Subject: Outdoor meter socket for houses fed from underground

We supply electric utilities and need a wall-mounted socket box for one plug-in house meter. We expect to sell 60,000 a year and aim for a factory cost of 45 dollars.

It carries 200 A continuously at up to 600 V, normally 120/240 V three-wire, with no more than 65 K rise at the meter contacts. It must survive a 10 kA fault until the supply fuse clears. With a meter fitted it must be rainproof to Type 3R.

The meter is ANSI C12.7 Form 2S: upright blades 19 x 2.4 mm, 73 mm apart, in rows 71.4 mm apart, reaching up to 35 mm behind a flange 176 mm across and 14 mm thick. Linemen push it in and pull it out with up to 450 N, and may lean on it with 300 N once it is seated. Someone may also put 200 N downwards on the closed cover.

Service cables rise from the ground. They are stiff and can't be threaded in endwise. Main conductors run from 8 AWG to 350 kcmil (3.7 to 17.3 mm across), the ground wire from 14 to 2 AWG. Crews tighten the main terminals to 28 N m with a 5/16 in hex key. Conduits run from 1/2 to 3 in from below, and 2 in through the back or either side.

Meters are changed without cutting off the house. Crews push clip-on jumpers on from the front with up to 100 N. The clips grip flat tabs 10 to 20 mm wide and 4 to 6 mm thick, need 12 mm of bare tip, and must pass 10 mm outside the meter's flange.

The cover must take a 3/8 in padlock and a ribbon seal. Utility rules want 3.2 mm of air behind the box. Keep it within 380 mm wide, 400 mm high and 160 mm off the wall, without the meter. One person hangs it, so we want 6.5 kg at most.

## Design

**What the meter and the cables ask for**

The loads that matter are 450 N on the contacts, 300 N on the seated meter, 200 N down on the cover and 28 N m on each main terminal. On a 9/16 in screw that torque gives about 28 / (0.2 x 0.0143) = 9.8 kN of thrust, so the terminals are the most heavily loaded parts. I keep at least 8 mm of air between live metal and earth.

**Where the meter sits, and how the far leg gets past**

1. *The meter goes to the upper left.* A centred meter in the widest box allowed (370 mm under a 380 mm cap) leaves 95 mm beside the flange. Two 30 mm line lugs with 34 mm between them take 94 mm, so no air is left to the wall. With the axis 65 mm left of centre, a 330 mm box gives 140 mm on the right. The line cables rise there, straight from the 3 in knockout.

2. *The left leg crosses behind the right one.* Its bar can't pass in front of the right jaw, because the meter's blade is there. A route above the jaws would take the strip in which the bypass horns run. So the long bus dives behind the right block in a heat-shrink sleeve, with its copper 8 mm from the steel back.

3. *The bars are copper, 25 x 4 mm.* That gives 200 / 100 = 2 A/mm². Across the pair of horn screw holes only 14 x 4 = 56 mm² is left, or 3.6 A/mm², over a few millimetres and under the horn's copper foot.

**Holding a meter that is pushed hard**

4. *Jaws grip and wires stop.* Each jaw is a folded copper alloy U with a 2.0 mm slot for the 2.4 mm blade. A separate stainless spring closes it, so the copper needn't supply all the force. Two bails of 3 mm spring wire stop the flange. A 35 mm blade then ends 0.3 mm above the jaw spring's floor.

5. *A steel bridge carries both poles.* It is a 3 mm hat on four studs. Two moulded blocks stand on it and clamp the bails' feet, which also earths the bails.

6. *Moulding stays out of the current joints.* A bolt that squeezed plastic would loosen as the plastic creeps. Each terminal bolt pulls on a steel bush 4.2 mm long through a 4.0 mm web, so jaw, bar and lug are clamped metal to metal.

**Stiff cable and live meter changes**

7. *The main lugs open to the front.* A plain bored lug would need the cable threaded endwise. Here the cable is laid into an 18 mm seat and a cap slides over it. The cap's hooks slope at 25 degrees, so the screw's thrust draws the walls together.

8. *Lugs are sawn from aluminium extrusion.* This serves the cost aim: one section gives seat, grooves and walls, with no casting. The load lug's section also contains its tang and bypass horn, which saves a separate horn, its screws and a joint on each leg.

9. *All four horn tips stand at least 12 mm outside the flange.* The line horns are copper strip, screwed to the buses.

**Keeping rain out and the cover shut**

10. *The cover hangs between cap and hasp.* Its top goes 3 mm up under a drawn cap. Its notched lower edge rests on a stainless hasp, and a latch turns down through the hasp. The 171 mm opening traps the 176 mm flange. A gutter behind the top edge leads driven rain out through both sides. There is no gasket to age.

11. *The sheet is 1.5 mm galvanised steel, powder coated.* About 0.38 m² weighs 0.38 x 1.5 x 7.85 = 4.5 kg. Sheet of 1.2 mm would save 0.9 kg and bring the box under the mass target. It would also raise bending stress by (1.5/1.2)² = 1.56, and the back has no such margin beside its wall bosses. I keep the thickness and ask the buyer whether 7.2 kg, plus the stiffening named below, will do.

**Making 60,000 a year**

- Body, bottom wall, floor plate, gutter, bridge, hasp, latch, guides and jaws: progressive dies. Bends keep clear of holes, and each piece has one thickness.
- Cap and cover: blanked and pressed. The cap's inside corners are 6 mm, four thicknesses, for the draw.
- Buses, neutral bar and line horns: pierced and cropped or blanked copper, bent where needed, then tinned.
- Lugs and caps: extruded, sawn, drilled or tapped, and tinned. The load lug's tang and horn are milled to width in one set-up.
- Blocks and line lug supports: compression-moulded BMC, drafted and cored from both sides. It doesn't soften beside warm copper as a thermoplastic can.
- Jaw springs: stamped from hard stainless strip. Label: die-cut film.
- Bails: CNC wire forming. Bushes, wire screws and latch rivet: cold heading.
- Bought: studs, screws, nuts, washers, hasp rivets, the sleeve and the blanking plate.

**Building it from the back forwards**

1. Press the studs into the body. Weld gutter to cap and floor plate to bottom wall, then cap and bottom wall to body. Coat, then rivet on the hasp.
2. Bolt two lugs to the neutral bar. Fit bar, ground lug and bridge.
3. Build each pole on the bench: bus and horn, block, bail, load lug, jaws, support and line lug.
4. Put in the left pole first, its bus passing under the bridge's ear, then the right. Tighten the block screws with a dummy meter in the jaws.
5. Slide in the lug caps and run down the wire screws.
6. Stick the label on the cover, rivet on the latch and hang the cover. Pack the blanking plate with the socket.

**Check against the brief**

- Width, height, depth: met. 340 of 380 mm; 355 of 400 mm with the latch down; 142 of 160 mm from wall to hasp nose.
- Mass 6.5 kg: missed, at 7.2 kg before the stiffening.
- Air behind the box: met. The bosses give 5 mm, and 3.5 mm remains behind the cap's skirt, over the 3.2 mm asked.
- Meter fit: met in plan. The jaws stand 73 mm apart in rows 71.4 mm apart. In depth the 14 mm flange fills all 14 mm between bails and ring, so the tolerances there are still to be worked out.
- Main conductors: met. The 18 mm seat takes 17.3 mm and the screw's point reaches its bottom. The ground lug's 8 mm bore takes 2 AWG (7.4 mm), and its screw stops 0.8 mm from the bottom, so it grips 14 AWG (1.6 mm).
- Terminal torque of 28 N m: to be tested. I estimate 56 MPa in the line supports against 60 allowed, and the lugs' groove roots will yield locally. How far that spreads must be calculated before release; thicker walls on lug and support are the remedy. The 8 mm socket takes the 5/16 in key.
- Conduits: met by the knockouts, but for the 2 1/2 in fitting named below. The floor has knockouts for all eight sizes from 1/2 to 3 in, and back and sides for 2 in. Five plain knockouts would leave 1/2, 1 and 1 1/2 in to reducing washers in a larger hole. So three places are concentric: 1/2 in 3/4, 1 in 1 1/4 and 1 1/2 in 2 in.
- Jumpers: tab sizes and flange distance met. The tips are 12 x 5 and 18 x 5 mm, at least 17 mm bare (12 needed) and 12 mm outside the flange (10 needed). The 100 N push is to be tested: it gives about 140 MPa in the longer line horn, against 150 allowed. If it bends, 6 mm strip still suits the clips.
- Padlock and seal: met, with a 10 mm hole for the 9.5 mm shackle and a 7.5 x 2 mm slot.
- 450 N in and out, and 300 N on the seated meter: missed, and to be tested. I estimate 159 MPa beside a wall boss, above the 120 I allow. DX51D guarantees no yield strength, so one must be agreed with the mill. A plate of the same 1.5 mm sheet must be welded outside on the back round the bosses, as the feet of bridge and supports leave no room inside. It leaves 5 - 1.5 = 3.5 mm of air; its outline, and how it grips the bosses' feet, have to be worked out. When someone leans on the meter, the bails may give by more than the 0.3 mm behind the longest blade, which then bears on the jaw spring. I still have to calculate their give; stiffer bails or deeper jaws would cure it.
- 200 N on the cover: to be tested. A hasp of 2.5 mm would see 144 MPa, just over 0.6 of yield, so it is 3 mm thick, for 144 x (2.5/3)² = 100 MPa. The thinner floor must take the same moment, 200 x 17.75 = 3550 N mm, through two rivets. Over the hasp's 32 mm alone that would be 3550 / (32 x 1.5² / 6) = 296 MPa. A plate 80 mm long and 1.5 mm thick, welded to the floor under the rivets' heads, spreads it. If it does so evenly, the floor sees 3550 / (80 x 1.5² / 6) = 118 MPa, barely under the 120 allowed. The real spread needs a calculation, and the plate more thickness if it falls short. Inside the box the plate leaves room for a locknut 94 mm across on the 2 1/2 in conduit. Under the floor the hasp ends 44 mm from that conduit's axis, so a shoulder or locknut there may be 88 mm across at most. The crews' fittings must be checked against that, or the hasp shortened.
- 65 K rise, 10 kA fault and Type 3R rain: to be tested.
- 600 V: not shown. The 8 mm of air and the creepage paths have to be compared with UL 414.
- 45 dollars: not costed, and open until it is. Extruded aluminium lugs, the one-piece load lug and coil-fed sheet serve it.

Two weak spots remain. The upper jaws stay live with the meter out, so the opening must always carry a meter or a blanking plate. Each socket ships with such a plate in plastic, flanged like the meter so that the latched cover holds it. The cover has no earth strap; it is earthed by its bare notch on the hasp and through the latch. These contacts must carry the fault in the 10 kA test, or the floor needs a spring contact that presses on bare zinc inside the cover's lower flange. The model below leaves out the bought blanking plate, and has neither this contact nor the plate on the back; the cover's earth, the back and the open points in the check above hold up its release.

design.py (build123d, millimetres) builds the pieces and their assembly, and ends with product, the parts list, where each made piece names the folder of its shop programs. Its other words: bodies: what moves as one, the first standing still; joins: how the copies of a body hold; joints: a tree, each at 0 in the pose drawn; after: joints that move first; holds_by: the pair that keeps a setting, or hand, or load; stops: copies that meet at the end of a range; order: each copy with the way it comes from, and how far; show: about six seconds of the product at work; stands: false if it is held, hung or bolted down; mounted: what a wall, door or bench holds; comes_out: pulls right out; along: threaded on before the wire is fixed; carries: the load of its use; yearly: how many are made in a year; spec: the ratings, loads, sizes and flows of such a product; turn: leaves its place by turning; tools: tool points with their payload. Part 1 of 2:

FILE: design.py
"""Ringless four-jaw meter socket, 200 A, 600 V, for underground feed, with horn bypass."""
from math import cos, radians, sin, sqrt, tan

from build123d import *

# Places are given on the wall: x to the right, y up from the cover's lower edge, z out from the box's back.

# Enclosure
T, BEND_R = 1.5, 1.2
CORNER = T + BEND_R
PLAY = 0.3  # between pieces that slide or drop into each other
WIDTH, WALL_TOP, HEIGHT = 330, 333, 338
DEPTH = 121
FLOOR_Y, FLANGE, DRAIN_GAP = 4.5, 16, 5  # bottom wall, welding laps, gap behind the cover
DRAIN_W = 16  # notch in the bottom wall's back flange
TAB_Z = (10, 96)  # the sides' top tabs carry the cap
BOSS_D, BOSS_H, BOSS_HOLE = 14, 5, 7
BOSSES = [(-135, 45), (135, 45), (-135, 310), (98, 310), (35, 222)]  # one between the supports, one at the bridge
KNOCKOUT_H = 1.2  # a slug is sheared through all round but for its tie, and drawn as a plain step
KO_HALF, KO_3_QUARTER, KO_1, KO_1_QUARTER = 22.2, 28.2, 34.9, 44  # UL 50 holes for 1/2 to 3 in conduit
KO_1_HALF, KO_2, KO_2_HALF, KO_3 = 50.4, 62.7, 75.4, 91.3
BACK_KNOCKOUTS, KNOCKOUT_Y = [(-80, KO_2), (10, KO_2_HALF)], 70
BOTTOM_KNOCKOUTS = [(-121, 14, KO_2), (-63, -24, KO_1_QUARTER), (-60, 34, KO_3_QUARTER), (6, 7, KO_2_HALF), (106, 0, KO_3)]
INNER_KNOCKOUTS = [(-121, 14, KO_1_HALF), (-63, -24, KO_1), (-60, 34, KO_HALF)]  # concentric, sheared back into the floor's plane
BOND_PAD_D, BOND_PAD_H = 22, 6  # bare pads under the neutral bar
M5, M5_CLEAR, M6, M6_CLEAR = 5, 5.5, 6, 6.6
CAP_W, CAP_H, CAP_CORNER, CAP_EDGE = 340, 14, 6, 3  # radii inside
CAP_GAP = 2  # lets the cover swing
CAP_DEPTH = DEPTH + T + CAP_GAP
COVER_W, COVER_R = 336, 1.5
COVER_FLANGE, COVER_SWING = 13, 12
COVER_LAP = 3  # under the cap's lip: round a glass meter of 163 the cover can drop 4
COVER_H = HEIGHT - CAP_H + COVER_LAP
GUTTER_T, GUTTER_W, GUTTER_H, GUTTER_LIP, GUTTER_LAP = 0.8, 9, 23.5, 13, 14  # behind the cover's top edge
GUTTER_PATH = [(GUTTER_T / 2, -GUTTER_LAP), (GUTTER_T / 2, GUTTER_T / 2), (GUTTER_H - GUTTER_T / 2, GUTTER_T / 2),
               (GUTTER_H - GUTTER_T / 2, GUTTER_W - GUTTER_T / 2), (GUTTER_H - GUTTER_LIP, GUTTER_W - GUTTER_T / 2)]
NOTCH_Y, NOTCH_Z = HEIGHT - T - GUTTER_H - PLAY, DEPTH - GUTTER_W - PLAY  # the gutter drains through both sides
COVER_CORNER = COVER_R + T
METER_X, METER_Y = -65, 221
OPENING_D, RING_D, RING_H = 171, 184, 6  # ANSI C12.7 ringless cover: the ring traps the meter's flange
RING_SLOPE, RING_BLEND = 45, 3
SLOT_W = 37  # its bare upper edge stands on the hasp and, with the latch, earths the cover
LABEL, LABEL_AT = (51, 34, 2), (126, 21.5)
LABEL_T = 0.2

# Latch
HASP_W, HASP_T, HASP_R = 32, 3, 3
HASP_OUT, HASP_IN, HASP_SLOT, HASP_SLOT_Z = 11, 25, (23, 4), 2.9  # from the box's front edge
NOSE_L, NOSE_ANGLE = 5, 30  # the nose slopes down and lifts a sagging cover
HASP_PATH = [(-HASP_OUT - NOSE_L * cos(radians(NOSE_ANGLE)), HASP_T / 2 - NOSE_L * sin(radians(NOSE_ANGLE))),
             (-HASP_OUT, HASP_T / 2), (HASP_IN, HASP_T / 2)]
HASP_RIVETS, RIVET_D, RIVET_HOLE = [(-9.5, 17), (9.5, 17)], 4, 4.2
FLOOR_PLATE, FLOOR_PLATE_IN = (80, 14), 15  # backs the rivets, short of the 2 1/2 in conduit's locknut
PIVOT = (32, 8)
LATCH_HOME, LATCH_OPEN = 32, 275.9  # degrees down to the hasp, and up and round to its underside
LATCH_EYE_R, DISH_D = 8.7, 11
DISH_H = 0.5  # under a pull the cover backs the latch
LATCH_TOP, LATCH_HEEL, THROAT_X = 17, -11, (-24.5, -11.5)
LATCH_HOOK = [((-40, 9), 20), ((-41.3, -7.8), 7.5), ((-25.5, -7.8), 7.5)]  # corners and their radii
GRIP_X, GRIP_Y = (-36.5, -14.5), 20.5
GRIP_H = 10
GRIP_PATH = [(LATCH_TOP, T / 2), (GRIP_Y - T / 2, T / 2), (GRIP_Y - T / 2, GRIP_H)]
PADLOCK_AT, PADLOCK_D = (-33, 0.2), 10  # for a 3/8 in shackle
SEAL_AT, SEAL_SLOT = (-31.7, 8.8), (7.5, 2)
SHOULDER_D, PIVOT_HOLE, WAVE_GAP = 5, 5.3, 0.8  # latch and wave washer press on bare zinc
RIVET_HEAD, RIVET_BORE, ROLL_D = (9, 1.5), 2.6, 6.6

# Bridge and blocks, about the meter's axis
JAW_X, JAW_Y = 36.5, 35.7  # ANSI C12.7, Form 2S: upright blades 19 x 2.4 that reach 35 behind the meter's flange
SPLAY = 45  # of the load lugs
BRIDGE_T, BRIDGE_R, BRIDGE_Z = 3, 3, 32
COLLAR_H = 2  # drawn collars, tapped M5
BRIDGE_X, BRIDGE_Y, EAR_TOP = 66, (-51, 10), 29
FOOT_X, BRIDGE_STUDS = 87, [(x, y) for x in (-79, 79) for y in (-42, 1)]
FIFTH_JAW_HOLE = 7
BLOCK_W, BLOCK_END = 22, 14.5
KEYWAY, BLOCK_RIB = (4.5, 1.5), (1.6, 1.5)
PAD_H, BLOCK_H, DRAFT = 31, 40, 1
BLOCK_SCREW_Y, BLOCK_BORE, FIFTH_JAW_POCKET = 16.5, 11, 10.5
BLOCK_SEAT, BLOCK_FLOOR, JAW_POCKET = 13, 5.5, 15.5
CRADLE_FLOOR, CRADLE_H, CRADLE_WALL = 14.5, 24, 10  # behind the load lug
WING_CORE, WING_CORE_H, WING_CORE_X = (12, 18), 8, (22, 39)
WING = Pos(0, -JAW_Y) * Rot(0, 0, -SPLAY)
WEB, BUSH_L = 4, 4.2  # a terminal bolt's bush is longer than the moulded web that it passes
BUSH_D, BUSH_HOLE, BUSH_BORE, BUSH_FLANGE = 11, 11.2, 6.4, (14, 1.5)
BRIDGE_HALF = [(FOOT_X, T + BRIDGE_T / 2), (BRIDGE_X - BRIDGE_T / 2, T + BRIDGE_T / 2), (BRIDGE_X - BRIDGE_T / 2, BRIDGE_Z - BRIDGE_T / 2)]
BRIDGE_PATH = [(-x, z) for x, z in BRIDGE_HALF] + BRIDGE_HALF[::-1]
EAR_X = (JAW_X - BLOCK_W / 2, BRIDGE_X - 2 * BRIDGE_T - BRIDGE_R)
BAIL_D, BAIL_BEND, BAIL_ARC = 3, 6, 90
BAIL_H, BAIL_KNEE = 79.5, 57  # the meter's flange rests 14 behind the ring
BAIL_SPRING = 5  # degrees of overbend in the arc, so that the feet stay in their grooves
GROOVE_H, GROOVE_DRAFT = 2.7, 4  # shallower than the wire: the block's screws clamp the feet on the earthed bridge
BLOCK_Z = BRIDGE_Z + BAIL_D - GROOVE_H
PAD_Z = BLOCK_Z + PAD_H
BAIL_FOOT = [(30.5, 15), (30.5, 24.5), (62, 24.5), (71, 14.5)]
BAIL_HALF = [(*p, BAIL_D / 2) for p in BAIL_FOOT] + [(*BAIL_FOOT[-1], BAIL_KNEE), (62, 58, BAIL_H)]
BAIL_PATH = BAIL_HALF + [(80, 0, BAIL_H)] + [(x, -y, z) for x, y, z in reversed(BAIL_HALF)]
LEG_RADII = [BAIL_BEND, 12, BAIL_BEND, BAIL_BEND, BAIL_BEND]
BAIL_RADII = LEG_RADII + [BAIL_ARC] + LEG_RADII[::-1]

# Jaws
JAW_L, JAW_T, JAW_R, JAW_GAP, JAW_SLIT = 20, 1.5, 1.2, 2, 1.2
JAW_H, JAW_LEAN, LEAF_END, JAW_HOLE = 30, 2.5, 15, 6.4
PEG_D, PEG_H, PEG_Y, PEG_HOLE = 3, 0.8, 7, (3.1, 1.5)  # two half-shears key a jaw upright on its bar
SPRING_T, SPRING_R, SPRING_L, SPRING_PRELOAD = 0.8, 3.2, 19, 0.4
LEAD_W, LEAD_H = 2.5, 4  # clipped corners lead the spring onto the leaves
LEAD_NOTCH = [(LEAD_W, 0), (0, LEAD_H), (-LEAD_W, 0), (0, -LEAD_H)]
SPRING_TIP = JAW_GAP / 2 + JAW_T + SPRING_T / 2 - SPRING_PRELOAD
SPRING_PATH = [(-SPRING_TIP, 25), (-4.7, 10), (4.7, 10), (SPRING_TIP, 25)]
GUIDE_W, GUIDE_T, GUIDE_R = 10, 1.5, 2.5
GUIDE_TAB, GUIDE_KNEE, GUIDE_H, GUIDE_FLARE = 11.5, 27.5, 32, 2.5
GUIDE_X = JAW_L / 2 + PLAY + GUIDE_T / 2
GUIDE_PATH = [(-GUIDE_X, GUIDE_TAB), (-GUIDE_X, GUIDE_T / 2), (GUIDE_X, GUIDE_T / 2), (GUIDE_X, GUIDE_KNEE), (GUIDE_X + GUIDE_FLARE, GUIDE_H)]

# Lay-in lugs, UL 486B, 8 AWG to 350 kcmil; z = 0 is the cable's seat
LUG_W, LUG_L, LUG_BORE = 30, 31, 18
LUG_H, LUG_FLOOR, LIP_W, LIP_H = 32, 15, 4, 3  # the lip hangs over the bar's end
LUG_THREAD, LUG_PILOT = 10.5, (5, 12.2)  # blind, so that the seat stays whole
HOOK_Z, HOOK_W, HOOK_H, HOOK_ANGLE, HOOK_PLAY = (21, 28), 1.8, 3, 25, 0.2  # two hooks a side
LUG_CAP_T = LUG_H - HOOK_Z[0] + HOOK_H
WIRE_D, WIRE_PITCH, WIRE_KEY = 14.29, 1.411, 8  # 9/16-18 UNF, socket for a 5/16 in key
WIRE_L, WIRE_SOCKET, OVAL_R = 26, 11, 8  # the oval point reaches the bottom of the seat
TANG_REACH, TANG_END, TANG_CHAMFER = 31, 11.5, 7
TANG_ROOT = 4.5  # the cutter's run-out
TANG_Z, LOAD_FLOOR = 6, 10
LOAD_L = 33  # an extrusion is sawn half as long as it is wide, at least
LOAD_HORN_W, LOAD_HORN_X, LOAD_HORN_Z = 18, 23.5, (27, 51)  # it stands off the lug, clear of screw and meter
GROUND_W, GROUND_H, GROUND_BORE, GROUND_AXIS, GROUND_TANG, GROUND_REACH = 16, 20, 8, 7, 6, 16  # 14 to 2 AWG
GROUND_SCREW = (M6, 16)

# Bars: centre lines as (x, z)
BAR_W, BAR_T, BAR_R = 25, 4, 4
BUS_Y = JAW_Y + (BAR_W - JAW_L) / 2
BUS_TAIL, BAR_END = 10.5, LUG_W / 2 - LIP_W - PLAY
NEAR_X, FAR_X, SUPPORT_Z, CROSSING_Z, RISER = 131, 195, 41, 11.5, 23  # line lugs in the wireway
AT_JAW, AT_LUG, ON_BUS = PAD_Z + BAR_T / 2, SUPPORT_Z + BAR_T / 2, PAD_Z + BAR_T
SHORT_BUS = [(JAW_X - BUS_TAIL, AT_JAW), (NEAR_X - RISER, AT_JAW), (NEAR_X - RISER, AT_LUG), (NEAR_X + BAR_END, AT_LUG)]
DIVE_X = 1
LONG_BUS = [(-JAW_X - BUS_TAIL, AT_JAW), (DIVE_X, AT_JAW), (DIVE_X, CROSSING_Z),
            (FAR_X - RISER, CROSSING_Z), (FAR_X - RISER, AT_LUG), (FAR_X + BAR_END, AT_LUG)]
SLEEVE_T, SLEEVE_PATH = 1, [(DIVE_X, AT_JAW - 13), *LONG_BUS[2:4], (FAR_X - RISER, AT_LUG - 13)]
NEUTRAL_X, NEUTRAL_Y, BOND_X = 2, -69, 44
LINE_NEUTRAL_X, GROUND_X = (NEAR_X + FAR_X) / 2, 95
ON_NEUTRAL = T + BOND_PAD_H + BAR_T
NEUTRAL_BAR = [(x, ON_NEUTRAL - BAR_T / 2) for x in (NEUTRAL_X - BAR_END, LINE_NEUTRAL_X + BAR_END)]
GROUND_STOP = (4, 2)  # two half-shears keep the ground lug from turning
GROUND_STOPS = [(GROUND_X + GROUND_REACH + (GROUND_W + GROUND_STOP[0]) / 2 + PLAY, y) for y in (-6.5, 6.5)]
HORN_W, HORN_R, HORN_X, HORN_SCREW_Y, HORN_FOOT = 12, 12, 15.5, (-6.25, 6.25), (14, 26.5, 3)
HORN_KNEE, HORN_RISE = 22.5, 6.5
HORN_ARM = Pos(0, HORN_KNEE) * Rot(0, 0, HORN_RISE)
HORN_T, HORN_H, LEFT_REACH, RIGHT_REACH = 5, 40, 61, 42  # the tips stand up outside the meter's flange
LONG_HOLES, SHORT_HOLES = ([(jaw, JAW_Y - BUS_Y, M6_CLEAR), (lug, 0, M6_CLEAR)] + [(jaw + HORN_X, y, M5_CLEAR) for y in HORN_SCREW_Y]
                           for jaw, lug in ((-JAW_X, FAR_X), (JAW_X, NEAR_X)))
NEUTRAL_HOLES = [(x, 0, M6_CLEAR) for x in (NEUTRAL_X, BOND_X, GROUND_X, LINE_NEUTRAL_X)]
SUPPORT, SUPPORT_WALL, SUPPORT_DRAFT = (36, 54), 7, 3
SUPPORT_FOOT, SUPPORT_FOOT_H, SUPPORT_STUD_Y = (30, 88), 6, (-35, 35)
SUPPORT_H, RIB_L, RIB_H, ARCH, ARCH_R = SUPPORT_Z - T, 28, 8, (31, 17), 5

# Holes that pieces share
BOND_STUDS = [(BOND_X, NEUTRAL_Y), (GROUND_X, NEUTRAL_Y)]
SUPPORT_STUDS = [(x, BUS_Y + y) for x in (FAR_X, NEAR_X) for y in SUPPORT_STUD_Y]
BLOCK_SCREWS = [(x, y) for x in (-JAW_X, JAW_X) for y in (BLOCK_SCREW_Y, -BLOCK_SCREW_Y)]
BOTTOM_W, BOTTOM_D = WIDTH - 2 * T, DEPTH - DRAIN_GAP - T
BOTTOM_RIVETS = [(x, y - DRAIN_GAP - BOTTOM_D / 2) for x, y in HASP_RIVETS]

DRILL_POINT = 0.3  # of the diameter
FLIP, LEVEL = Rot(0, 180, 0), Rot(-90, 0, 0)
UP = (Align.CENTER, Align.CENTER, Align.MIN)
DOWN = (Align.CENTER, Align.CENTER, Align.MAX)


def bent(path, t, r):
    """Section of a strip t thick along a centre line, with bends of inside radius r."""
    with BuildSketch() as section:
        with BuildLine():
            FilletPolyline(path, radius=r + t / 2) if len(path) > 2 else Line(path)
        trace(line_width=t)
    return section.sketch


def channel_path(width, height):
    """Centre line of a U in the enclosure's sheet, by its outside sizes."""
    x = (width - T) / 2
    return [(-x, height), (-x, T / 2), (x, T / 2), (x, height)]


# Forms in sheet: each place lies on the face that the form rises from.
def emboss(places, d, h):
    for sink, mode in ((0, Mode.ADD), (T, Mode.SUBTRACT)):
        with Locations([p * Pos(0, 0, -sink) for p in places]):
            Cone(d / 2 + h, d / 2, h, align=UP, mode=mode)


def half_shear(places, d, h, t=T):
    for sink, mode in ((0, Mode.ADD), (t, Mode.SUBTRACT)):
        with Locations([p * Pos(0, 0, -sink) for p in places]):
            Cylinder(d / 2, h, align=UP, mode=mode)


def blind_hole(d, depth):
    Hole(d / 2, depth)
    with Locations((0, 0, -depth)):
        Cone(0, d / 2, DRILL_POINT * d, align=DOWN, mode=Mode.SUBTRACT)


def cored(places, d, height):
    """Moulded holes that widen upward."""
    with Locations(places):
        Cone(d / 2, d / 2 + height * tan(radians(DRAFT)), height, align=UP, mode=Mode.SUBTRACT)


def make_body():
    side, tab = (WIDTH - T) / 2, HEIGHT - 1.5 * T
    with BuildPart() as body:
        with BuildSketch(Plane.XZ.offset(-FLOOR_Y)):
            add(bent(channel_path(WIDTH, DEPTH), T, BEND_R))
        extrude(amount=WALL_TOP - FLOOR_Y, dir=(0, 1, 0))
        with BuildSketch(Plane.XY.offset(TAB_Z[0])):
            add(bent([(side, WALL_TOP), (side, tab), (WIDTH / 2 - FLANGE, tab)], T, BEND_R))
            mirror(about=Plane.YZ)
        extrude(amount=TAB_Z[1] - TAB_Z[0], dir=(0, 0, 1))
        with Locations((0, NOTCH_Y, NOTCH_Z)):
            Box(WIDTH, GUTTER_H, DEPTH, align=(Align.CENTER, Align.MIN, Align.MIN), mode=Mode.SUBTRACT)
        emboss([Pos(p) * FLIP for p in BOSSES], BOSS_D, BOSS_H)
        with Locations(BOSSES):
            Hole(BOSS_HOLE / 2)
        emboss([Pos(METER_X + x, METER_Y + y, T) for x, y in BOND_STUDS], BOND_PAD_D, BOND_PAD_H)
        with Locations([(METER_X + x, METER_Y + y) for x, y in BRIDGE_STUDS + SUPPORT_STUDS + BOND_STUDS]):
            Hole(M6 / 2)
        for x, d in BACK_KNOCKOUTS:
            half_shear([Pos(x, KNOCKOUT_Y, T)], d, KNOCKOUT_H)
        half_shear([Pos(s * BOTTOM_W / 2, KNOCKOUT_Y, DEPTH / 2) * Rot(0, -90 * s, 0) for s in (-1, 1)], KO_2, KNOCKOUT_H)
    return body.part


def make_bottom_wall():
    with BuildPart() as wall:
        for plane, width, length in ((Plane.XZ, BOTTOM_W, BOTTOM_D), (Plane.YZ, BOTTOM_D, BOTTOM_W)):
            with BuildSketch(plane):
                add(bent(channel_path(width, FLANGE), T, BEND_R))
            extrude(amount=length / 2 - CORNER, both=True)
        with Locations((0, BOTTOM_D / 2)):
            Box(DRAIN_W, 2 * CORNER, FLANGE, align=UP, mode=Mode.SUBTRACT)
        for x, y, d in BOTTOM_KNOCKOUTS:
            half_shear([Pos(x, y, T)], d, KNOCKOUT_H)
        for x, y, d in INNER_KNOCKOUTS:
            half_shear([Pos(x, y, KNOCKOUT_H) * FLIP], d, KNOCKOUT_H)
        with Locations(BOTTOM_RIVETS):
            Hole(RIVET_HOLE / 2)
    return wall.part


def make_floor_plate():
    """It spreads the hasp's pull over the floor; y runs inward from the box's front edge."""
    with BuildPart() as plate:
        with BuildSketch():
            with Locations((0, FLOOR_PLATE_IN)):
                RectangleRounded(*FLOOR_PLATE, 4)
            with Locations(HASP_RIVETS):
                Circle(RIVET_HOLE / 2, mode=Mode.SUBTRACT)
        extrude(amount=T)
    return plate.part


def cap_form(skin, height):
    """The cap's inside, grown by skin; it lies crown down."""
    with BuildPart() as form:
        with BuildSketch(Plane.XY.offset(T - skin)):
            RectangleRounded(CAP_W - 2 * T + 2 * skin, CAP_DEPTH + 2 * skin, CAP_CORNER + skin)
        extrude(amount=height - T + skin)
        fillet(form.edges().group_by(Axis.Z)[0], CAP_EDGE + skin)
    return form.part


def make_top_cap():
    with BuildPart() as cap:
        add(cap_form(T, CAP_H))
        add(cap_form(0, CAP_H), mode=Mode.SUBTRACT)
    return cap.part


def make_gutter():
    """It closes the box behind the cover's top edge and leads rain that is driven over it out through the sides."""
    with BuildPart() as gutter:
        extrude(Plane.XZ * bent(GUTTER_PATH, GUTTER_T, BEND_R), WIDTH / 2, both=True)
    return gutter.part


def cover_form(skin, depth, height):
    """The cover's inside, grown by skin; it lies face down."""
    face = T - skin
    ring = RING_D / 2 - face * tan(radians(RING_SLOPE / 2))
    with BuildPart() as form:
        with Locations((0, face, face)):
            Box(COVER_W - 2 * face, height - face, depth - face, align=(Align.CENTER, Align.MIN, Align.MIN))
        fillet(form.edges().filter_by(lambda e: e.center().Y < height - 1 and e.center().Z < depth - 1), COVER_R + skin)
        with Locations(Pos(-METER_X, METER_Y, face) * FLIP):
            Cone(ring + RING_H / tan(radians(RING_SLOPE)), ring, RING_H, align=UP)
        for n, r in ((-1, RING_BLEND + face), (-3, RING_BLEND + skin)):  # the ring's foot, then its crest
            fillet(form.edges().filter_by(GeomType.CIRCLE).sort_by(SortBy.RADIUS)[n], r)
    return form.part


def make_cover():
    with BuildPart() as cover:
        add(cover_form(T, COVER_FLANGE, COVER_H))
        add(cover_form(0, COVER_FLANGE, COVER_H), mode=Mode.SUBTRACT)
        with GridLocations(COVER_W, 0, 2, 1):  # the corners between the flanges stay open
            Box(2 * COVER_CORNER, 2 * COVER_CORNER, COVER_FLANGE, align=UP, mode=Mode.SUBTRACT)
        with Locations((-METER_X, METER_Y)):
            Hole(OPENING_D / 2)
        with Locations((-PIVOT[0], PIVOT[1])):
            Hole(PIVOT_HOLE / 2)
        Box(SLOT_W, 2 * FLOOR_Y, COVER_FLANGE, align=UP, mode=Mode.SUBTRACT)
    return cover.part


def make_label():
    with BuildPart() as label:
        with BuildSketch():
            RectangleRounded(*LABEL)
        extrude(amount=LABEL_T)
    return label.part


def make_hasp():
    with BuildPart() as hasp:
        extrude(Plane.YZ * bent(HASP_PATH, HASP_T, HASP_T), HASP_W / 2, both=True)
        corners = hasp.edges().filter_by(lambda e: abs(e.length - HASP_T) < 0.001).sort_by(Axis.Y)
        fillet(corners[:2] + corners[-2:], HASP_R)
        with BuildSketch():
            with Locations((0, -HASP_SLOT_Z)):
                SlotOverall(*HASP_SLOT)
            with Locations(HASP_RIVETS):
                Circle(RIVET_HOLE / 2)
        extrude(amount=HASP_T, mode=Mode.SUBTRACT)
    return hasp.part


def latch_plate(grip_end):
    """The latch's outline with its holes; the strip for the finger grip ends at y = grip_end."""
    def at_home(x, y):
        return Vector(x, y).rotate(Axis.Z, -LATCH_HOME)

    throat, (left, right) = FLOOR_Y - PIVOT[1], GRIP_X
    corners = [((left, grip_end), 0), ((left, LATCH_TOP), 0), *LATCH_HOOK, *[(at_home(x, throat), 1) for x in THROAT_X],
               (at_home(LATCH_HEEL, -LATCH_EYE_R), 2), (at_home(0, -LATCH_EYE_R), 0), (at_home(0, LATCH_EYE_R), 0),
               ((LATCH_HEEL, LATCH_TOP), 2), ((right, LATCH_TOP), 0), ((right, grip_end), 0)]
    with BuildSketch() as plate:
        with BuildLine():
            FilletPolyline([p for p, _ in corners], radius=[r for _, r in corners], close=True)
        make_face()
        Circle(LATCH_EYE_R)
        Circle(RIVET_HOLE / 2, mode=Mode.SUBTRACT)
        with Locations(PADLOCK_AT):
            Circle(PADLOCK_D / 2, mode=Mode.SUBTRACT)
        with Locations(SEAL_AT):
            SlotOverall(*SEAL_SLOT, rotation=-LATCH_HOME, mode=Mode.SUBTRACT)
    return plate.sketch


def make_latch():
    with BuildPart() as latch:
        extrude(latch_plate(GRIP_Y - 2 * T), T, dir=(0, 0, 1))
        with BuildSketch(Plane.YZ.offset(GRIP_X[0])):
            add(bent(GRIP_PATH, T, T))
        extrude(amount=GRIP_X[1] - GRIP_X[0], dir=(1, 0, 0))
        emboss([FLIP], DISH_D, DISH_H)
        Hole(RIVET_HOLE / 2)
    return latch.part


def rivet_stem(tail):
    """Head, shoulder and hollow tail of the latch rivet; z = 0 is the shoulder's face."""
    with BuildPart() as stem:
        Cylinder(SHOULDER_D / 2, T + WAVE_GAP, align=DOWN)
        with Locations((0, 0, -T - WAVE_GAP)):
            Cylinder(RIVET_HEAD[0] / 2, RIVET_HEAD[1], align=DOWN)
        Cylinder(RIVET_D / 2, tail, align=UP)
        with Locations((0, 0, T / 2)):
            Cylinder(RIVET_BORE / 2, tail, align=UP, mode=Mode.SUBTRACT)
    return stem.part


def make_latch_rivet():
    with BuildPart() as rivet:
        add(rivet_stem(T))
        with BuildSketch(Plane.XZ):  # the tail, rolled over the latch
            with BuildLine():
                roll = SagittaArc((RIVET_BORE / 2, T), (ROLL_D / 2, T), 0.9)
                Line(roll @ 0, roll @ 1)
            make_face()
        revolve()
    return rivet.part


def make_bridge():
    with BuildPart() as bridge:
        with BuildSketch(Plane.XZ.offset(-BRIDGE_Y[0])):
            add(bent(BRIDGE_PATH, BRIDGE_T, BRIDGE_R))
        extrude(amount=BRIDGE_Y[1] - BRIDGE_Y[0], dir=(0, 1, 0))
        with Locations([(s * sum(EAR_X) / 2, EAR_TOP / 2, BRIDGE_Z) for s in (-1, 1)]):
            Box(EAR_X[1] - EAR_X[0], EAR_TOP, BRIDGE_T, align=DOWN)
        Hole(FIFTH_JAW_HOLE / 2)
        with Locations(BRIDGE_STUDS):
            Hole(M6_CLEAR / 2)
        with Locations([(*p, BRIDGE_Z - BRIDGE_T) for p in BLOCK_SCREWS]):
            Cylinder((M5 + BRIDGE_T) / 2, COLLAR_H, align=DOWN)
            Hole(M5 / 2)
    return bridge.part


def bail_grooves():
    """The room for a bail's hooked feet under a block."""
    (x, y), *rest = [(x - JAW_X, y) for x, y in BAIL_FOOT[:3]]
    with BuildPart() as grooves:
        with BuildSketch():
            add(bent([(x, y - 1), *rest], BAIL_D + 2 * PLAY, BAIL_BEND - BAIL_D / 2 - PLAY))
        extrude(amount=GROOVE_H, dir=(0, 0, 1), taper=GROOVE_DRAFT)
        mirror(about=Plane.XZ)
    return grooves.part


def make_right_block():
    """Its slanted wing cradles the load lug against the wire screw's torque."""
    step = JAW_Y - GUIDE_X - GUIDE_T / 2 - PLAY
    cradle, cradle_w = WING * Pos(TANG_REACH, 0), LUG_W + 2 * PLAY
    top_w = BLOCK_W - 2 * PAD_H * tan(radians(DRAFT))
    top = Plane.XY.offset(BLOCK_H)
    with BuildPart() as block:
        with BuildSketch():
            Rectangle(BLOCK_W, 2 * (JAW_Y + BLOCK_END))
            with Locations(WING):
                Rectangle(TANG_REACH + cradle_w / 2 + CRADLE_WALL, LUG_W, align=(Align.MIN, Align.CENTER))
        extrude(amount=PAD_H)
        draft(block.faces().filter_by(lambda f: abs(f.normal_at().Z) < 0.5), Plane.XY, DRAFT)
        with BuildSketch(cradle * Pos(0, 0, CRADLE_FLOOR) * Rot(90, 0, 0)) as slot:
            Trapezoid(cradle_w + 2 * PAD_H * tan(radians(DRAFT)), PAD_H, 90 + DRAFT, align=(Align.CENTER, Align.MIN))
            fillet(slot.vertices().group_by(Axis.Y)[0], 2.5)
        extrude(amount=LUG_L / 2, both=True, mode=Mode.SUBTRACT)
        with Locations(cradle * Pos(0, 0, CRADLE_H)):
            Box(LUG_W, LUG_L, PAD_H, align=(Align.MIN, Align.CENTER, Align.MIN), mode=Mode.SUBTRACT)
        with BuildSketch(Plane.XY.offset(PAD_H)):
            Rectangle(top_w, 2 * step)
        extrude(amount=BLOCK_H - PAD_H, taper=DRAFT)
        with BuildSketch(top):
            with GridLocations(0, 2 * BLOCK_SCREW_Y, 1, 2):
                Circle(BLOCK_BORE / 2)
        extrude(amount=BLOCK_SEAT - BLOCK_H, taper=DRAFT, mode=Mode.SUBTRACT)
        with BuildSketch(top):  # pocket, ribs and keyway for a fifth jaw
            Rectangle(FIFTH_JAW_POCKET, FIFTH_JAW_POCKET)
        extrude(amount=BLOCK_FLOOR - BLOCK_H, taper=DRAFT, mode=Mode.SUBTRACT)
        with Locations(top):
            Box(BLOCK_W, *KEYWAY, align=DOWN, mode=Mode.SUBTRACT)
            with GridLocations(0, BLOCK_SCREW_Y, 1, 2):
                Box(top_w - 1, *BLOCK_RIB, align=UP)
        with BuildSketch():
            with GridLocations(0, 2 * JAW_Y, 1, 2):
                Circle(JAW_POCKET / 2)
        extrude(amount=PAD_H - WEB, taper=DRAFT, mode=Mode.SUBTRACT)
        with BuildSketch():
            with Locations([WING * Pos(x, 0) for x in WING_CORE_X]):
                RectangleRounded(*WING_CORE, 3)
        extrude(amount=WING_CORE_H, taper=DRAFT, mode=Mode.SUBTRACT)
        cored([(0, s * BLOCK_SCREW_Y) for s in (-1, 1)], M5_CLEAR, BLOCK_SEAT)
        cored([(0, s * JAW_Y, PAD_H - WEB) for s in (-1, 1)], BUSH_HOLE, WEB)
        add(bail_grooves(), mode=Mode.SUBTRACT)
    return block.part


def make_left_block():
    return mirror(make_right_block(), Plane.YZ)


def support_tower(height):
    with BuildPart() as tower:
        with BuildSketch():
            RectangleRounded(*SUPPORT, 5)
        extrude(amount=height, taper=SUPPORT_DRAFT)
    return tower.part


def make_support():
    """The insulator under a line lug."""
    width, length = SUPPORT
    with BuildPart() as support:
        add(support_tower(SUPPORT_H))
        with BuildSketch():
            RectangleRounded(*SUPPORT_FOOT, 5)
        extrude(amount=SUPPORT_FOOT_H, taper=SUPPORT_DRAFT)
        with BuildSketch(Plane.XY.offset(SUPPORT_H)):  # ribs beside bus and lug take the wire screw's torque
            with GridLocations(0, LUG_L + 2 * PLAY + SUPPORT_WALL, 1, 2):
                Rectangle(RIB_L, SUPPORT_WALL)
        extrude(amount=RIB_H, taper=DRAFT)
        with BuildSketch():
            RectangleRounded(width - 2 * SUPPORT_WALL, length - 2 * SUPPORT_WALL, 3)
        extrude(amount=SUPPORT_H - WEB, taper=SUPPORT_DRAFT, mode=Mode.SUBTRACT)
        with BuildSketch(Plane.YZ) as arch:  # for the sleeved bus
            Trapezoid(*ARCH, 90 - DRAFT, align=(Align.CENTER, Align.MIN))
            fillet(arch.vertices().group_by(Axis.Y)[-1], ARCH_R)
        extrude(amount=width, both=True, mode=Mode.SUBTRACT)
        cored([(0, 0, SUPPORT_H - WEB)], BUSH_HOLE, WEB)
        cored([(0, y) for y in SUPPORT_STUD_Y], M6_CLEAR, SUPPORT_FOOT_H)
    return support.part


def make_bush():
    """It takes a terminal bolt's force past the moulding, so that the joint is clamped metal to metal; z = 0 bears on the bar."""
    with BuildPart() as bush:
        Cylinder(BUSH_D / 2, BUSH_L, align=UP)
        with Locations((0, 0, BUSH_L)):
            Cylinder(BUSH_FLANGE[0] / 2, BUSH_FLANGE[1], align=UP)
        Hole(BUSH_BORE / 2)
    return bush.part


def make_bail():
    """The wire on which the meter's base rests."""
    corners = [Vector(p) for p in BAIL_PATH]
    with BuildPart() as bail:
        with BuildLine() as path:
            start = corners[0]
            for before, corner, after, r in zip(corners, corners[1:], corners[2:], BAIL_RADII):
                way_in, way_out = (corner - before).normalized(), (after - corner).normalized()
                reach = r * tan(radians(way_in.get_angle(way_out) / 2))
                Line(start, corner - way_in * reach)
                start = TangentArc(corner - way_in * reach, corner + way_out * reach, tangent=way_in) @ 1
            Line(start, corners[-1])
        with BuildSketch(Plane(corners[0], z_dir=corners[1] - corners[0])):
            Circle(BAIL_D / 2)
        sweep(path=path.wire())
    return bail.part


FOLD_R = JAW_R + JAW_T / 2
LEAF_X, FOLD_Z = (JAW_GAP + JAW_T) / 2, JAW_H - JAW_R - JAW_T
LEG_TOP = (LEAF_X + FOLD_R * (1 + cos(radians(JAW_LEAN))), FOLD_Z + FOLD_R * sin(radians(JAW_LEAN)))
LEG_X = LEG_TOP[0] + (LEG_TOP[1] - JAW_T / 2) * tan(radians(JAW_LEAN))
JAW_PATH = [(-LEG_TOP[0], LEG_TOP[1]), (-LEG_X, JAW_T / 2), (LEG_X, JAW_T / 2), LEG_TOP]


def make_jaw():
    with BuildPart() as jaw:
        with BuildSketch(Plane.XZ):
            with BuildLine():
                Line((LEAF_X, LEAF_END), (LEAF_X, FOLD_Z))
                TangentArc((LEAF_X, FOLD_Z), LEG_TOP, tangent=(0, 1))
                mirror(about=Plane.YZ)
                FilletPolyline(JAW_PATH, radius=FOLD_R)
            trace(line_width=JAW_T)
        extrude(amount=JAW_L / 2, both=True)
        with Locations((0, 0, LEAF_END)):
            Box(JAW_L, JAW_SLIT, JAW_H, align=UP, mode=Mode.SUBTRACT)
        with Locations((0, 0, JAW_T)):
            Hole(JAW_HOLE / 2, JAW_T)
        half_shear([Pos(0, y) * FLIP for y in (-PEG_Y, PEG_Y)], PEG_D, PEG_H, JAW_T)
    return jaw.part


def make_jaw_spring():
    """It lies inside the jaw and presses the two leaves together; drawn free, into the leaves by its preload."""
    side, tip = SPRING_L / 2, SPRING_PATH[0][1]
    with BuildPart() as spring:
        with BuildSketch(Plane.XZ):
            add(bent(SPRING_PATH, SPRING_T, SPRING_R))
        extrude(amount=side, both=True)
        with BuildSketch(Plane.YZ):
            with Locations((-side, tip), (side, tip)):
                Polygon(*LEAD_NOTCH, align=None)
        extrude(amount=LEG_X, both=True, mode=Mode.SUBTRACT)
    return spring.part


def make_blade_guide():
    """Its foot carries the jaw's nut, its flared upright centres the meter's blade, and its tab shuts the spring in."""
    with BuildPart() as guide:
        with BuildSketch(Plane.XZ):
            add(bent(GUIDE_PATH, GUIDE_T, GUIDE_R))
        extrude(amount=GUIDE_W / 2, both=True)
        Hole(JAW_HOLE / 2)
    return guide.part


def bar(path, holes, jaws=()):
    with BuildPart() as part:
        with BuildSketch(Plane.XZ):
            add(bent(path, BAR_T, BAR_R))
        extrude(amount=BAR_W / 2, both=True)
        for x, y, d in holes:
            with Locations((x, y)):
                Hole(d / 2)
        for x in jaws:
            with Locations(peg_holes(x)):
                blind_hole(*PEG_HOLE)
    return part.part


def peg_holes(x):
    return [(x, JAW_Y - BUS_Y + y, ON_BUS) for y in (-PEG_Y, PEG_Y)]


def make_long_bus():
    return bar(LONG_BUS, LONG_HOLES, [-JAW_X])


def make_short_bus():
    return bar(SHORT_BUS, SHORT_HOLES, [JAW_X])


def make_neutral_bar():
    with BuildPart() as neutral:
        add(bar(NEUTRAL_BAR, NEUTRAL_HOLES))
        half_shear([Pos(*p, ON_NEUTRAL) for p in GROUND_STOPS], *GROUND_STOP, BAR_T)
    return neutral.part


def make_sleeve():
    with BuildPart() as sleeve:
        with BuildSketch(Plane.XZ):
            add(bent(SLEEVE_PATH, BAR_T + 2 * SLEEVE_T, BAR_R - SLEEVE_T))
        extrude(amount=BAR_W / 2 + SLEEVE_T, both=True)
        add(bar(LONG_BUS, []), mode=Mode.SUBTRACT)
    return sleeve.part


def horn_plate(length):
    """A line horn's foot, and so much of its arm."""
    with BuildSketch() as plate:
        add(bent([(0, 0), (0, HORN_KNEE), (HORN_ARM * Pos(length, 0)).position], HORN_W, HORN_R))
        RectangleRounded(*HORN_FOOT)
        with Locations([(0, y) for y in HORN_SCREW_Y]):
            Circle(M5_CLEAR / 2, mode=Mode.SUBTRACT)
    return plate.sketch


def horn(reach):
    """The bypass jumper is pushed onto its upright tip from the front."""
    root = reach - 2 * HORN_T
    with BuildPart() as part:
        extrude(horn_plate(root), HORN_T, dir=(0, 0, 1))
        with BuildSketch(HORN_ARM * Rot(90, 0, 0)):
            add(bent([(root, HORN_T / 2), (reach, HORN_T / 2), (reach, HORN_H)], HORN_T, HORN_T))
        extrude(amount=HORN_W / 2, both=True)
        fillet(part.edges().group_by(Axis.Z)[-1].sort_by(SortBy.LENGTH)[:2], HORN_FOOT[2])
    return part.part


def make_left_horn():
    return mirror(horn(LEFT_REACH), Plane.YZ)


def make_right_horn():
    return horn(RIGHT_REACH)


def hooks(x, height):
    """The outline, going up a face at x, of the slanted hooks by which cap and lug hold each other."""
    rise = [(at - LUG_BORE / 2) * tan(radians(HOOK_ANGLE)) for at in (x, x + HOOK_W)]
    return [p for z in HOOK_Z for p in ((x, z - height), (x + HOOK_W, z - height), (x + HOOK_W, z + rise[1]), (x, z + rise[0]))]


def cable_way():
    """The round seat and the hooked grooves of a lug."""
    r = LUG_BORE / 2
    half = [(r, r), *hooks(r, HOOK_H + 2 * HOOK_PLAY), (r, LUG_H)]
    with BuildSketch() as way:
        Polygon(*half, *[(-x, z) for x, z in reversed(half)], align=None)
        fillet(way.vertices().filter_by(lambda v: abs(v.X) > r + 1), 0.5)
        with Locations((0, r)):
            Circle(r)
    return way.sketch


def lug_section():
    x, lip = LUG_W / 2, -LUG_FLOOR - LIP_H
    with BuildSketch() as section:
        Polygon((x, LUG_H), (-x, LUG_H), (-x, -LUG_FLOOR), (x - LIP_W, -LUG_FLOOR), (x - LIP_W, lip), (x, lip), align=None)
        fillet(section.vertices().filter_by(lambda v: abs(v.X) > x - 1), 1.5)
        add(cable_way(), mode=Mode.SUBTRACT)
    return section.sketch


def make_lug():
    with BuildPart() as lug:
        extrude(Plane.XZ * lug_section(), LUG_L / 2, both=True)
        with Locations(Pos(0, 0, -LUG_FLOOR) * FLIP):
            Hole(M6 / 2, LUG_THREAD)
            blind_hole(*LUG_PILOT)
    return lug.part


def load_lug_section():
    x, tip, (under, top), inner = LUG_W / 2, -TANG_REACH - TANG_END, LOAD_HORN_Z, LOAD_HORN_X - HORN_T
    corners = [((x, under), 0.5), ((LOAD_HORN_X, under), 4), ((LOAD_HORN_X, top), 2), ((inner, top), 2), ((inner, LUG_H), 2), ((-x, LUG_H), 1.5),
               ((-x, TANG_Z + BAR_T), 1), ((tip, TANG_Z + BAR_T), 0.5), ((tip, TANG_Z), 0.5), ((-x, TANG_Z), 0.5),
               ((-x, -LOAD_FLOOR), 2), ((x, -LOAD_FLOOR), 2)]
    with BuildSketch() as section:
        with BuildLine():
            FilletPolyline([p for p, _ in corners], radius=[r for _, r in corners], close=True)
        make_face()
        add(cable_way(), mode=Mode.SUBTRACT)
    return section.sketch


def make_load_lug():
    tip, side = -TANG_REACH - TANG_END, BAR_W / 2
    with BuildPart() as lug:
        extrude(Plane.XZ * load_lug_section(), LOAD_L / 2, both=True)
        with BuildSketch():  # the tang's corners and flanks, and the bypass horn's flanks
            Polygon((tip, side - TANG_CHAMFER), (tip + TANG_CHAMFER, side), (tip, side), align=None)
            with Locations((-LUG_W / 2 - PLAY, side)):
                RectangleRounded(-tip, BAR_W, TANG_ROOT, align=(Align.MAX, Align.MIN))
            with Locations((LUG_W / 2 + PLAY, LOAD_HORN_W / 2)):
                RectangleRounded(LUG_W, BAR_W, TANG_ROOT, align=(Align.MIN, Align.MIN))
            mirror(about=Plane.XZ)
        extrude(amount=LOAD_HORN_Z[1], dir=(0, 0, 1), mode=Mode.SUBTRACT)
        with Locations((-TANG_REACH, 0, TANG_Z + BAR_T)):
            Hole(M6_CLEAR / 2)
            with PolarLocations(PEG_Y, 4, SPLAY):  # one pair for a left jaw, one for a right
                blind_hole(*PEG_HOLE)
    return lug.part


def lug_cap_section():
    x = LUG_BORE / 2 - HOOK_PLAY
    half = [*hooks(x, HOOK_H)[1:], (x, LUG_H)]
    with BuildSketch() as section:
        Polygon(*half, *[(-x, z) for x, z in reversed(half)], align=None)
        fillet(section.vertices().filter_by(lambda v: abs(v.X) > x + 1 or v.Y > LUG_H - 1), 0.4)
    return section.sketch


def make_lug_cap():
    with BuildPart() as cap:
        extrude(Plane.XZ * lug_cap_section(), LUG_L / 2, both=True)
        Hole(WIRE_D / 2, LUG_H)
    return cap.part


def oval(r):
    """Height of the wire screw's point at the radius r."""
    return OVAL_R - sqrt(OVAL_R**2 - r**2)


def make_wire_screw():
    r = WIRE_D / 2
    with BuildPart() as screw:
        with BuildSketch(Plane.XZ):
            with BuildLine():
                TangentArc((0, 0), (r, oval(r)), tangent=(1, 0))
                Polyline((r, oval(r)), (r, WIRE_L), (0, WIRE_L), (0, 0))
            make_face()
        revolve()
        add(hexagon(WIRE_KEY, WIRE_L, -WIRE_SOCKET), mode=Mode.SUBTRACT)
    return screw.part


def ground_lug_section():
    x, tip = GROUND_W / 2, -GROUND_REACH - GROUND_W / 2
    with BuildSketch() as section:
        Polygon((x, 0), (x, GROUND_H), (-x, GROUND_H), (-x, GROUND_TANG), (tip, GROUND_TANG), (tip, 0), align=None)
        fillet(section.vertices(), 0.8)
        with Locations((0, GROUND_AXIS)):
            Circle(GROUND_BORE / 2, mode=Mode.SUBTRACT)
    return section.sketch


def make_ground_lug():
    with BuildPart() as lug:
        extrude(Plane.XZ * ground_lug_section(), GROUND_W / 2, both=True)
        with Locations((0, 0, GROUND_H)):
            Hole(M6 / 2, GROUND_H - GROUND_AXIS)
        with Locations((-GROUND_REACH, 0)):
            Hole(M6_CLEAR / 2)
    return lug.part


# Bought fasteners
POINT = 0.6  # chamfer at a screw's tip
CONICAL_WASHER, LOCK_WASHER, WAVE_WASHER = (6.4, 14, 1.5), (5.1, 9.2, 1.2), (5.3, 10, 0.5)
HORN_WASHER = (5.3, 11, 1.2)
NUT_5, NUT_6, WELD_NUT = (M5, 8, 4.7), (M6, 10, 5.2), (M6, 10, 5)


def shank(d, length):
    with BuildPart() as part:
        Cylinder(d / 2, length, align=DOWN)
        chamfer(part.edges().sort_by(Axis.Z)[0], POINT)
    return part.part


def hexagon(across_flats, z, height):
    with BuildPart() as prism:
        with BuildSketch(Plane.XY.offset(z)):
            RegularPolygon(across_flats / 2, 6, major_radius=False)
        extrude(amount=height)
    return prism.part


def make_pan_screw(length):
    with BuildPart() as screw:
        Cylinder(4.75, 3.7, align=UP)
        fillet(screw.edges().sort_by(Axis.Z)[-1], 2)
        for plane in (Plane.XZ, Plane.YZ):
            with BuildSketch(plane):
                Polygon((-0.8, 1), (0.8, 1), (2.5, 3.7), (-2.5, 3.7), align=None)
            extrude(amount=0.5, both=True, mode=Mode.SUBTRACT)
        add(shank(M5, length))
    return screw.part


def make_cap_screw(length):
    with BuildPart() as screw:
        Cylinder(5, 6, align=UP)
        add(hexagon(5, 6, -3.3), mode=Mode.SUBTRACT)
        add(shank(M6, length))
    return screw.part


def make_hex_bolt(length):
    with BuildPart() as bolt:
        add(hexagon(10, 0, 4))
        add(shank(M6, length))
    return bolt.part


def make_stud(length):
    return mirror(shank(M6, length), Plane.XY)


def make_nut(d, across_flats, height, sides=6):
    with BuildPart() as nut:
        with BuildSketch():
            RegularPolygon(across_flats / 2, sides, major_radius=False)
        extrude(amount=height)
        Hole(d / 2)
    return nut.part


def make_set_screw(d, length, key):
    with BuildPart() as screw:
        add(shank(d, length))
        chamfer(screw.edges().sort_by(Axis.Z)[-1], POINT)
        add(hexagon(key, 0, -key), mode=Mode.SUBTRACT)
    return screw.part


def make_washer(bore, d, t):
    with BuildPart() as washer:
        Cylinder(d / 2, t, align=UP)
        Hole(bore / 2)
    return washer.part


def make_hasp_rivet():
    middle = -(2 * T + HASP_T) / 2
    with BuildPart() as rivet:
        with BuildSketch(Plane.XZ):
            with BuildLine():
                Polyline((0, 2.4), (0, middle), (RIVET_D / 2, middle), (RIVET_D / 2, 0), (3.5, 0))
                TangentArc((0, 2.4), (3.5, 0), tangent=(1, 0))
            make_face()
        revolve()
        mirror(about=Plane.XY.offset(middle))
    return rivet.part


def seated(screw, bore):
    """Height of a set screw's top over the bottom of the round seat that its tip is run down on."""
    d, length = screw
    return bore / 2 - sqrt((bore / 2) ** 2 - (d / 2 - POINT) ** 2) + length

# Places
WALL = Pos(0, 0, 1) * Rot(90, 0, 0)
METER = WALL * Pos(METER_X, METER_Y)
FACE_Z = DEPTH + T
HASP = WALL * Pos(0, FLOOR_Y - HASP_T, DEPTH) * LEVEL
LATCH = WALL * Pos(*PIVOT, FACE_Z)
POLES = [METER * Pos(0, 0, BRIDGE_Z) * Rot(0, 0, a) for a in (180, 0)]
JAWS = [METER * Pos(x, y, ON_BUS) * Rot(0, 0, a) for x in (-JAW_X, JAW_X) for y, a in ((JAW_Y, 180), (-JAW_Y, 0))]
LOAD_LUGS = [METER * Pos(x, -JAW_Y, PAD_Z - TANG_Z) * Rot(0, 0, a) * Pos(TANG_REACH, 0) for x, a in ((-JAW_X, SPLAY - 180), (JAW_X, -SPLAY))]
SUPPORTS = [METER * Pos(x, BUS_Y, T) for x in (FAR_X, NEAR_X)]
LINE_LUGS = [p * Pos(0, 0, SUPPORT_H + BAR_T + LUG_FLOOR) for p in SUPPORTS]
NEUTRAL_LUGS = [METER * Pos(x, NEUTRAL_Y, ON_NEUTRAL + LUG_FLOOR) * Rot(0, 0, a) for x, a in ((NEUTRAL_X, 180), (LINE_NEUTRAL_X, 0))]
LUGS = LINE_LUGS + NEUTRAL_LUGS + LOAD_LUGS
GROUND = METER * Pos(GROUND_X + GROUND_REACH, NEUTRAL_Y, ON_NEUTRAL)
HORNS = [METER * Pos(x + HORN_X, BUS_Y, ON_BUS) for x in (-JAW_X, JAW_X)]
HORN_SEATS = [p * Pos(0, y, HORN_T) for p in HORNS for y in HORN_SCREW_Y]
BLOCK_SEATS = [METER * Pos(*p, BLOCK_Z + BLOCK_SEAT) for p in BLOCK_SCREWS]
BUSHES = [p * Pos(0, 0, -BAR_T) * FLIP for p in JAWS] + [p * Pos(0, 0, SUPPORT_H) * FLIP for p in SUPPORTS]
TERMINAL_SEATS = [p * Pos(0, 0, BUSH_L + BUSH_FLANGE[1]) for p in BUSHES]
NEUTRAL_SEATS = [p * Pos(0, 0, -LUG_FLOOR - BAR_T) * FLIP for p in NEUTRAL_LUGS]
STUDS = [METER * Pos(p) for p in BRIDGE_STUDS + SUPPORT_STUDS] + [METER * Pos(*p, BOND_PAD_H) for p in BOND_STUDS]
STUD_SEATS = [p * Pos(0, 0, T + grip) for p, grip in zip(STUDS, 4 * [BRIDGE_T] + 4 * [SUPPORT_FOOT_H] + [BAR_T, BAR_T + GROUND_TANG])]

if __name__ == "__main__":
    bail, support, bush, hasp_rivet = make_bail(), make_support(), make_bush(), make_hasp_rivet()
    jaw, jaw_spring, blade_guide = make_jaw(), make_jaw_spring(), make_blade_guide()
    lug, load_lug, lug_cap, wire_screw = make_lug(), make_load_lug(), make_lug_cap(), make_wire_screw()
    assembly = Compound(children=[
        WALL * make_body(),  # Body-1
        *[p * make_stud(15) for p in STUDS[:-1]],  # Stud
        STUDS[-1] * make_stud(20),  # Ground stud-1
        WALL * Pos(0, FLOOR_Y, T + BOTTOM_D / 2) * LEVEL * make_bottom_wall(),  # Bottom wall-1
        WALL * Pos(0, HEIGHT, CAP_DEPTH / 2) * LEVEL * FLIP * make_top_cap(),  # Top cap-1
        WALL * Pos(0, HEIGHT - T, DEPTH - GUTTER_W) * Rot(0, 0, -90) * make_gutter(),  # Gutter-1
        HASP * make_hasp(),  # Hasp-1
        HASP * Pos(0, 0, HASP_T + T) * make_floor_plate(),  # Floor plate-1
        *[HASP * Pos(*p, HASP_T + 2 * T) * hasp_rivet for p in HASP_RIVETS],  # Hasp rivet
        WALL * Pos(0, 0, FACE_Z) * FLIP * make_cover(),  # Cover-1
        WALL * Pos(*LABEL_AT, FACE_Z) * make_label(),  # Label-1
        LATCH * Pos(0, 0, DISH_H) * make_latch(),  # Latch-1
        LATCH * make_latch_rivet(),  # Latch rivet-1
        LATCH * Pos(0, 0, -T) * FLIP * make_washer(*WAVE_WASHER),  # Wave washer-1
        METER * make_bridge(),  # Bridge-1
        METER * Pos(-JAW_X, 0, BLOCK_Z) * make_left_block(),  # Left block-1
        METER * Pos(JAW_X, 0, BLOCK_Z) * make_right_block(),  # Right block-1
        *[p * bail for p in POLES],  # Bail
        *[p * Pos(0, 0, LOCK_WASHER[2]) * make_pan_screw(20) for p in BLOCK_SEATS],  # Block screw
        *[p * jaw for p in JAWS],  # Jaw
        *[p * jaw_spring for p in JAWS],  # Jaw spring
        *[p * Pos(0, 0, JAW_T) * Rot(0, 0, 90) * blade_guide for p in JAWS],  # Blade guide
        *[p * Pos(0, 0, JAW_T + GUIDE_T) * Rot(0, 0, 45) * make_nut(*WELD_NUT, sides=4) for p in JAWS],  # Jaw nut
        METER * Pos(0, BUS_Y) * make_long_bus(),  # Long bus-1
        METER * Pos(0, BUS_Y) * make_sleeve(),  # Sleeve-1
        METER * Pos(0, BUS_Y) * make_short_bus(),  # Short bus-1
        METER * Pos(0, NEUTRAL_Y) * make_neutral_bar(),  # Neutral bar-1
        HORNS[0] * make_left_horn(),  # Left horn-1
        HORNS[1] * make_right_horn(),  # Right horn-1
        *[p * bush for p in BUSHES],  # Bush
        *[p * support for p in SUPPORTS],  # Support
        *[p * lug for p in LINE_LUGS + NEUTRAL_LUGS],  # Lug
        *[p * load_lug for p in LOAD_LUGS],  # Load lug
        *[p * lug_cap for p in LUGS],  # Lug cap
        *[p * wire_screw for p in LUGS],  # Wire screw
        GROUND * make_ground_lug(),  # Ground lug-1
        GROUND * Pos(0, 0, GROUND_AXIS - GROUND_BORE / 2 + seated(GROUND_SCREW, GROUND_BORE)) * make_set_screw(*GROUND_SCREW, 3),  # Ground screw-1
        *[p * make_washer(*LOCK_WASHER) for p in BLOCK_SEATS],  # Lock washer
        *[p * make_washer(*HORN_WASHER) for p in HORN_SEATS],  # Horn washer
        *[p * Pos(0, 0, HORN_WASHER[2]) * make_pan_screw(16) for p in HORN_SEATS],  # Horn screw
        *[p * Pos(0, 0, -HORN_T - BAR_T) * FLIP * Rot(0, 0, 90) * make_nut(*NUT_5) for p in HORN_SEATS],  # Horn nut
        *[p * make_washer(*CONICAL_WASHER) for p in TERMINAL_SEATS + NEUTRAL_SEATS + STUD_SEATS],  # Conical washer
        *[p * Pos(0, 0, CONICAL_WASHER[2]) * make_cap_screw(20) for p in TERMINAL_SEATS],  # Terminal bolt
        *[p * Pos(0, 0, CONICAL_WASHER[2]) * make_hex_bolt(14) for p in NEUTRAL_SEATS],  # Neutral bolt
        *[p * Pos(0, 0, CONICAL_WASHER[2]) * make_nut(*NUT_6) for p in STUD_SEATS],  # Nut
    ])

FRONT, BACK, ABOVE, BELOW = (0, -1, 0), (0, 1, 0), (0, 0, 1), (0, 0, -1)
GREY, TIN, BLACK = "#74756b paint", "tin", "#1c1c1c plastic"
GALVANISED, STAINLESS, COPPER, ALUMINIUM = "galvanised steel DX51D", "stainless steel 304", "copper ETP", "aluminium 6061-T6"
COVER_TOP = (WALL * Pos(0, COVER_H, DEPTH)).position
COVER_WAY = Vector(BELOW).rotate(Axis.X, -COVER_SWING)
COVER_DROP = 320  # of an empty socket; over a meter the cover drops only out of the lip and is drawn forward
COVER_FREE = {"latch": 45, "cover.turn": COVER_SWING}
COVER_OFF = {**COVER_FREE, "cover.slide": COVER_DROP}
LUG_NAMES = ["Lug-1", "Lug-2", "Lug-3", "Lug-4", "Load lug-1", "Load lug-2"]


def made(material, finish, *names, **more):
    return {name: {"folder": name.lower().replace(" ", "_"), "material": material, "finish": finish, **more} for name in names}


def wire_thread(male, low, high):
    return [{"male": male, "d": WIRE_D, "pitch": WIRE_PITCH, "from": (0, 0, low), "to": (0, 0, high)}]


def put(piece, numbers=(1,), way=FRONT, travel=140):
    return {"put": [piece] if piece[0] == "@" else [f"{piece}-{n}" for n in numbers], "from": way, "travel": travel}


def terminal_bolt(n):
    return [put(piece, [n], BACK) for piece in ("Bush", "Conical washer", "Terminal bolt")]


def jaw_steps(n):
    guide = {"group": f"guide {n}", "steps": [put("Blade guide", [n]), put("Jaw nut", [n])]}
    with_spring = {"put": [f"@guide {n}", f"Jaw spring-{n}"], "from": BELOW if n % 2 else ABOVE, "travel": 30}
    return [{"group": f"jaw {n}", "steps": [guide, put("Jaw", [n]), with_spring]}, put(f"@jaw {n}"), *terminal_bolt(n)]
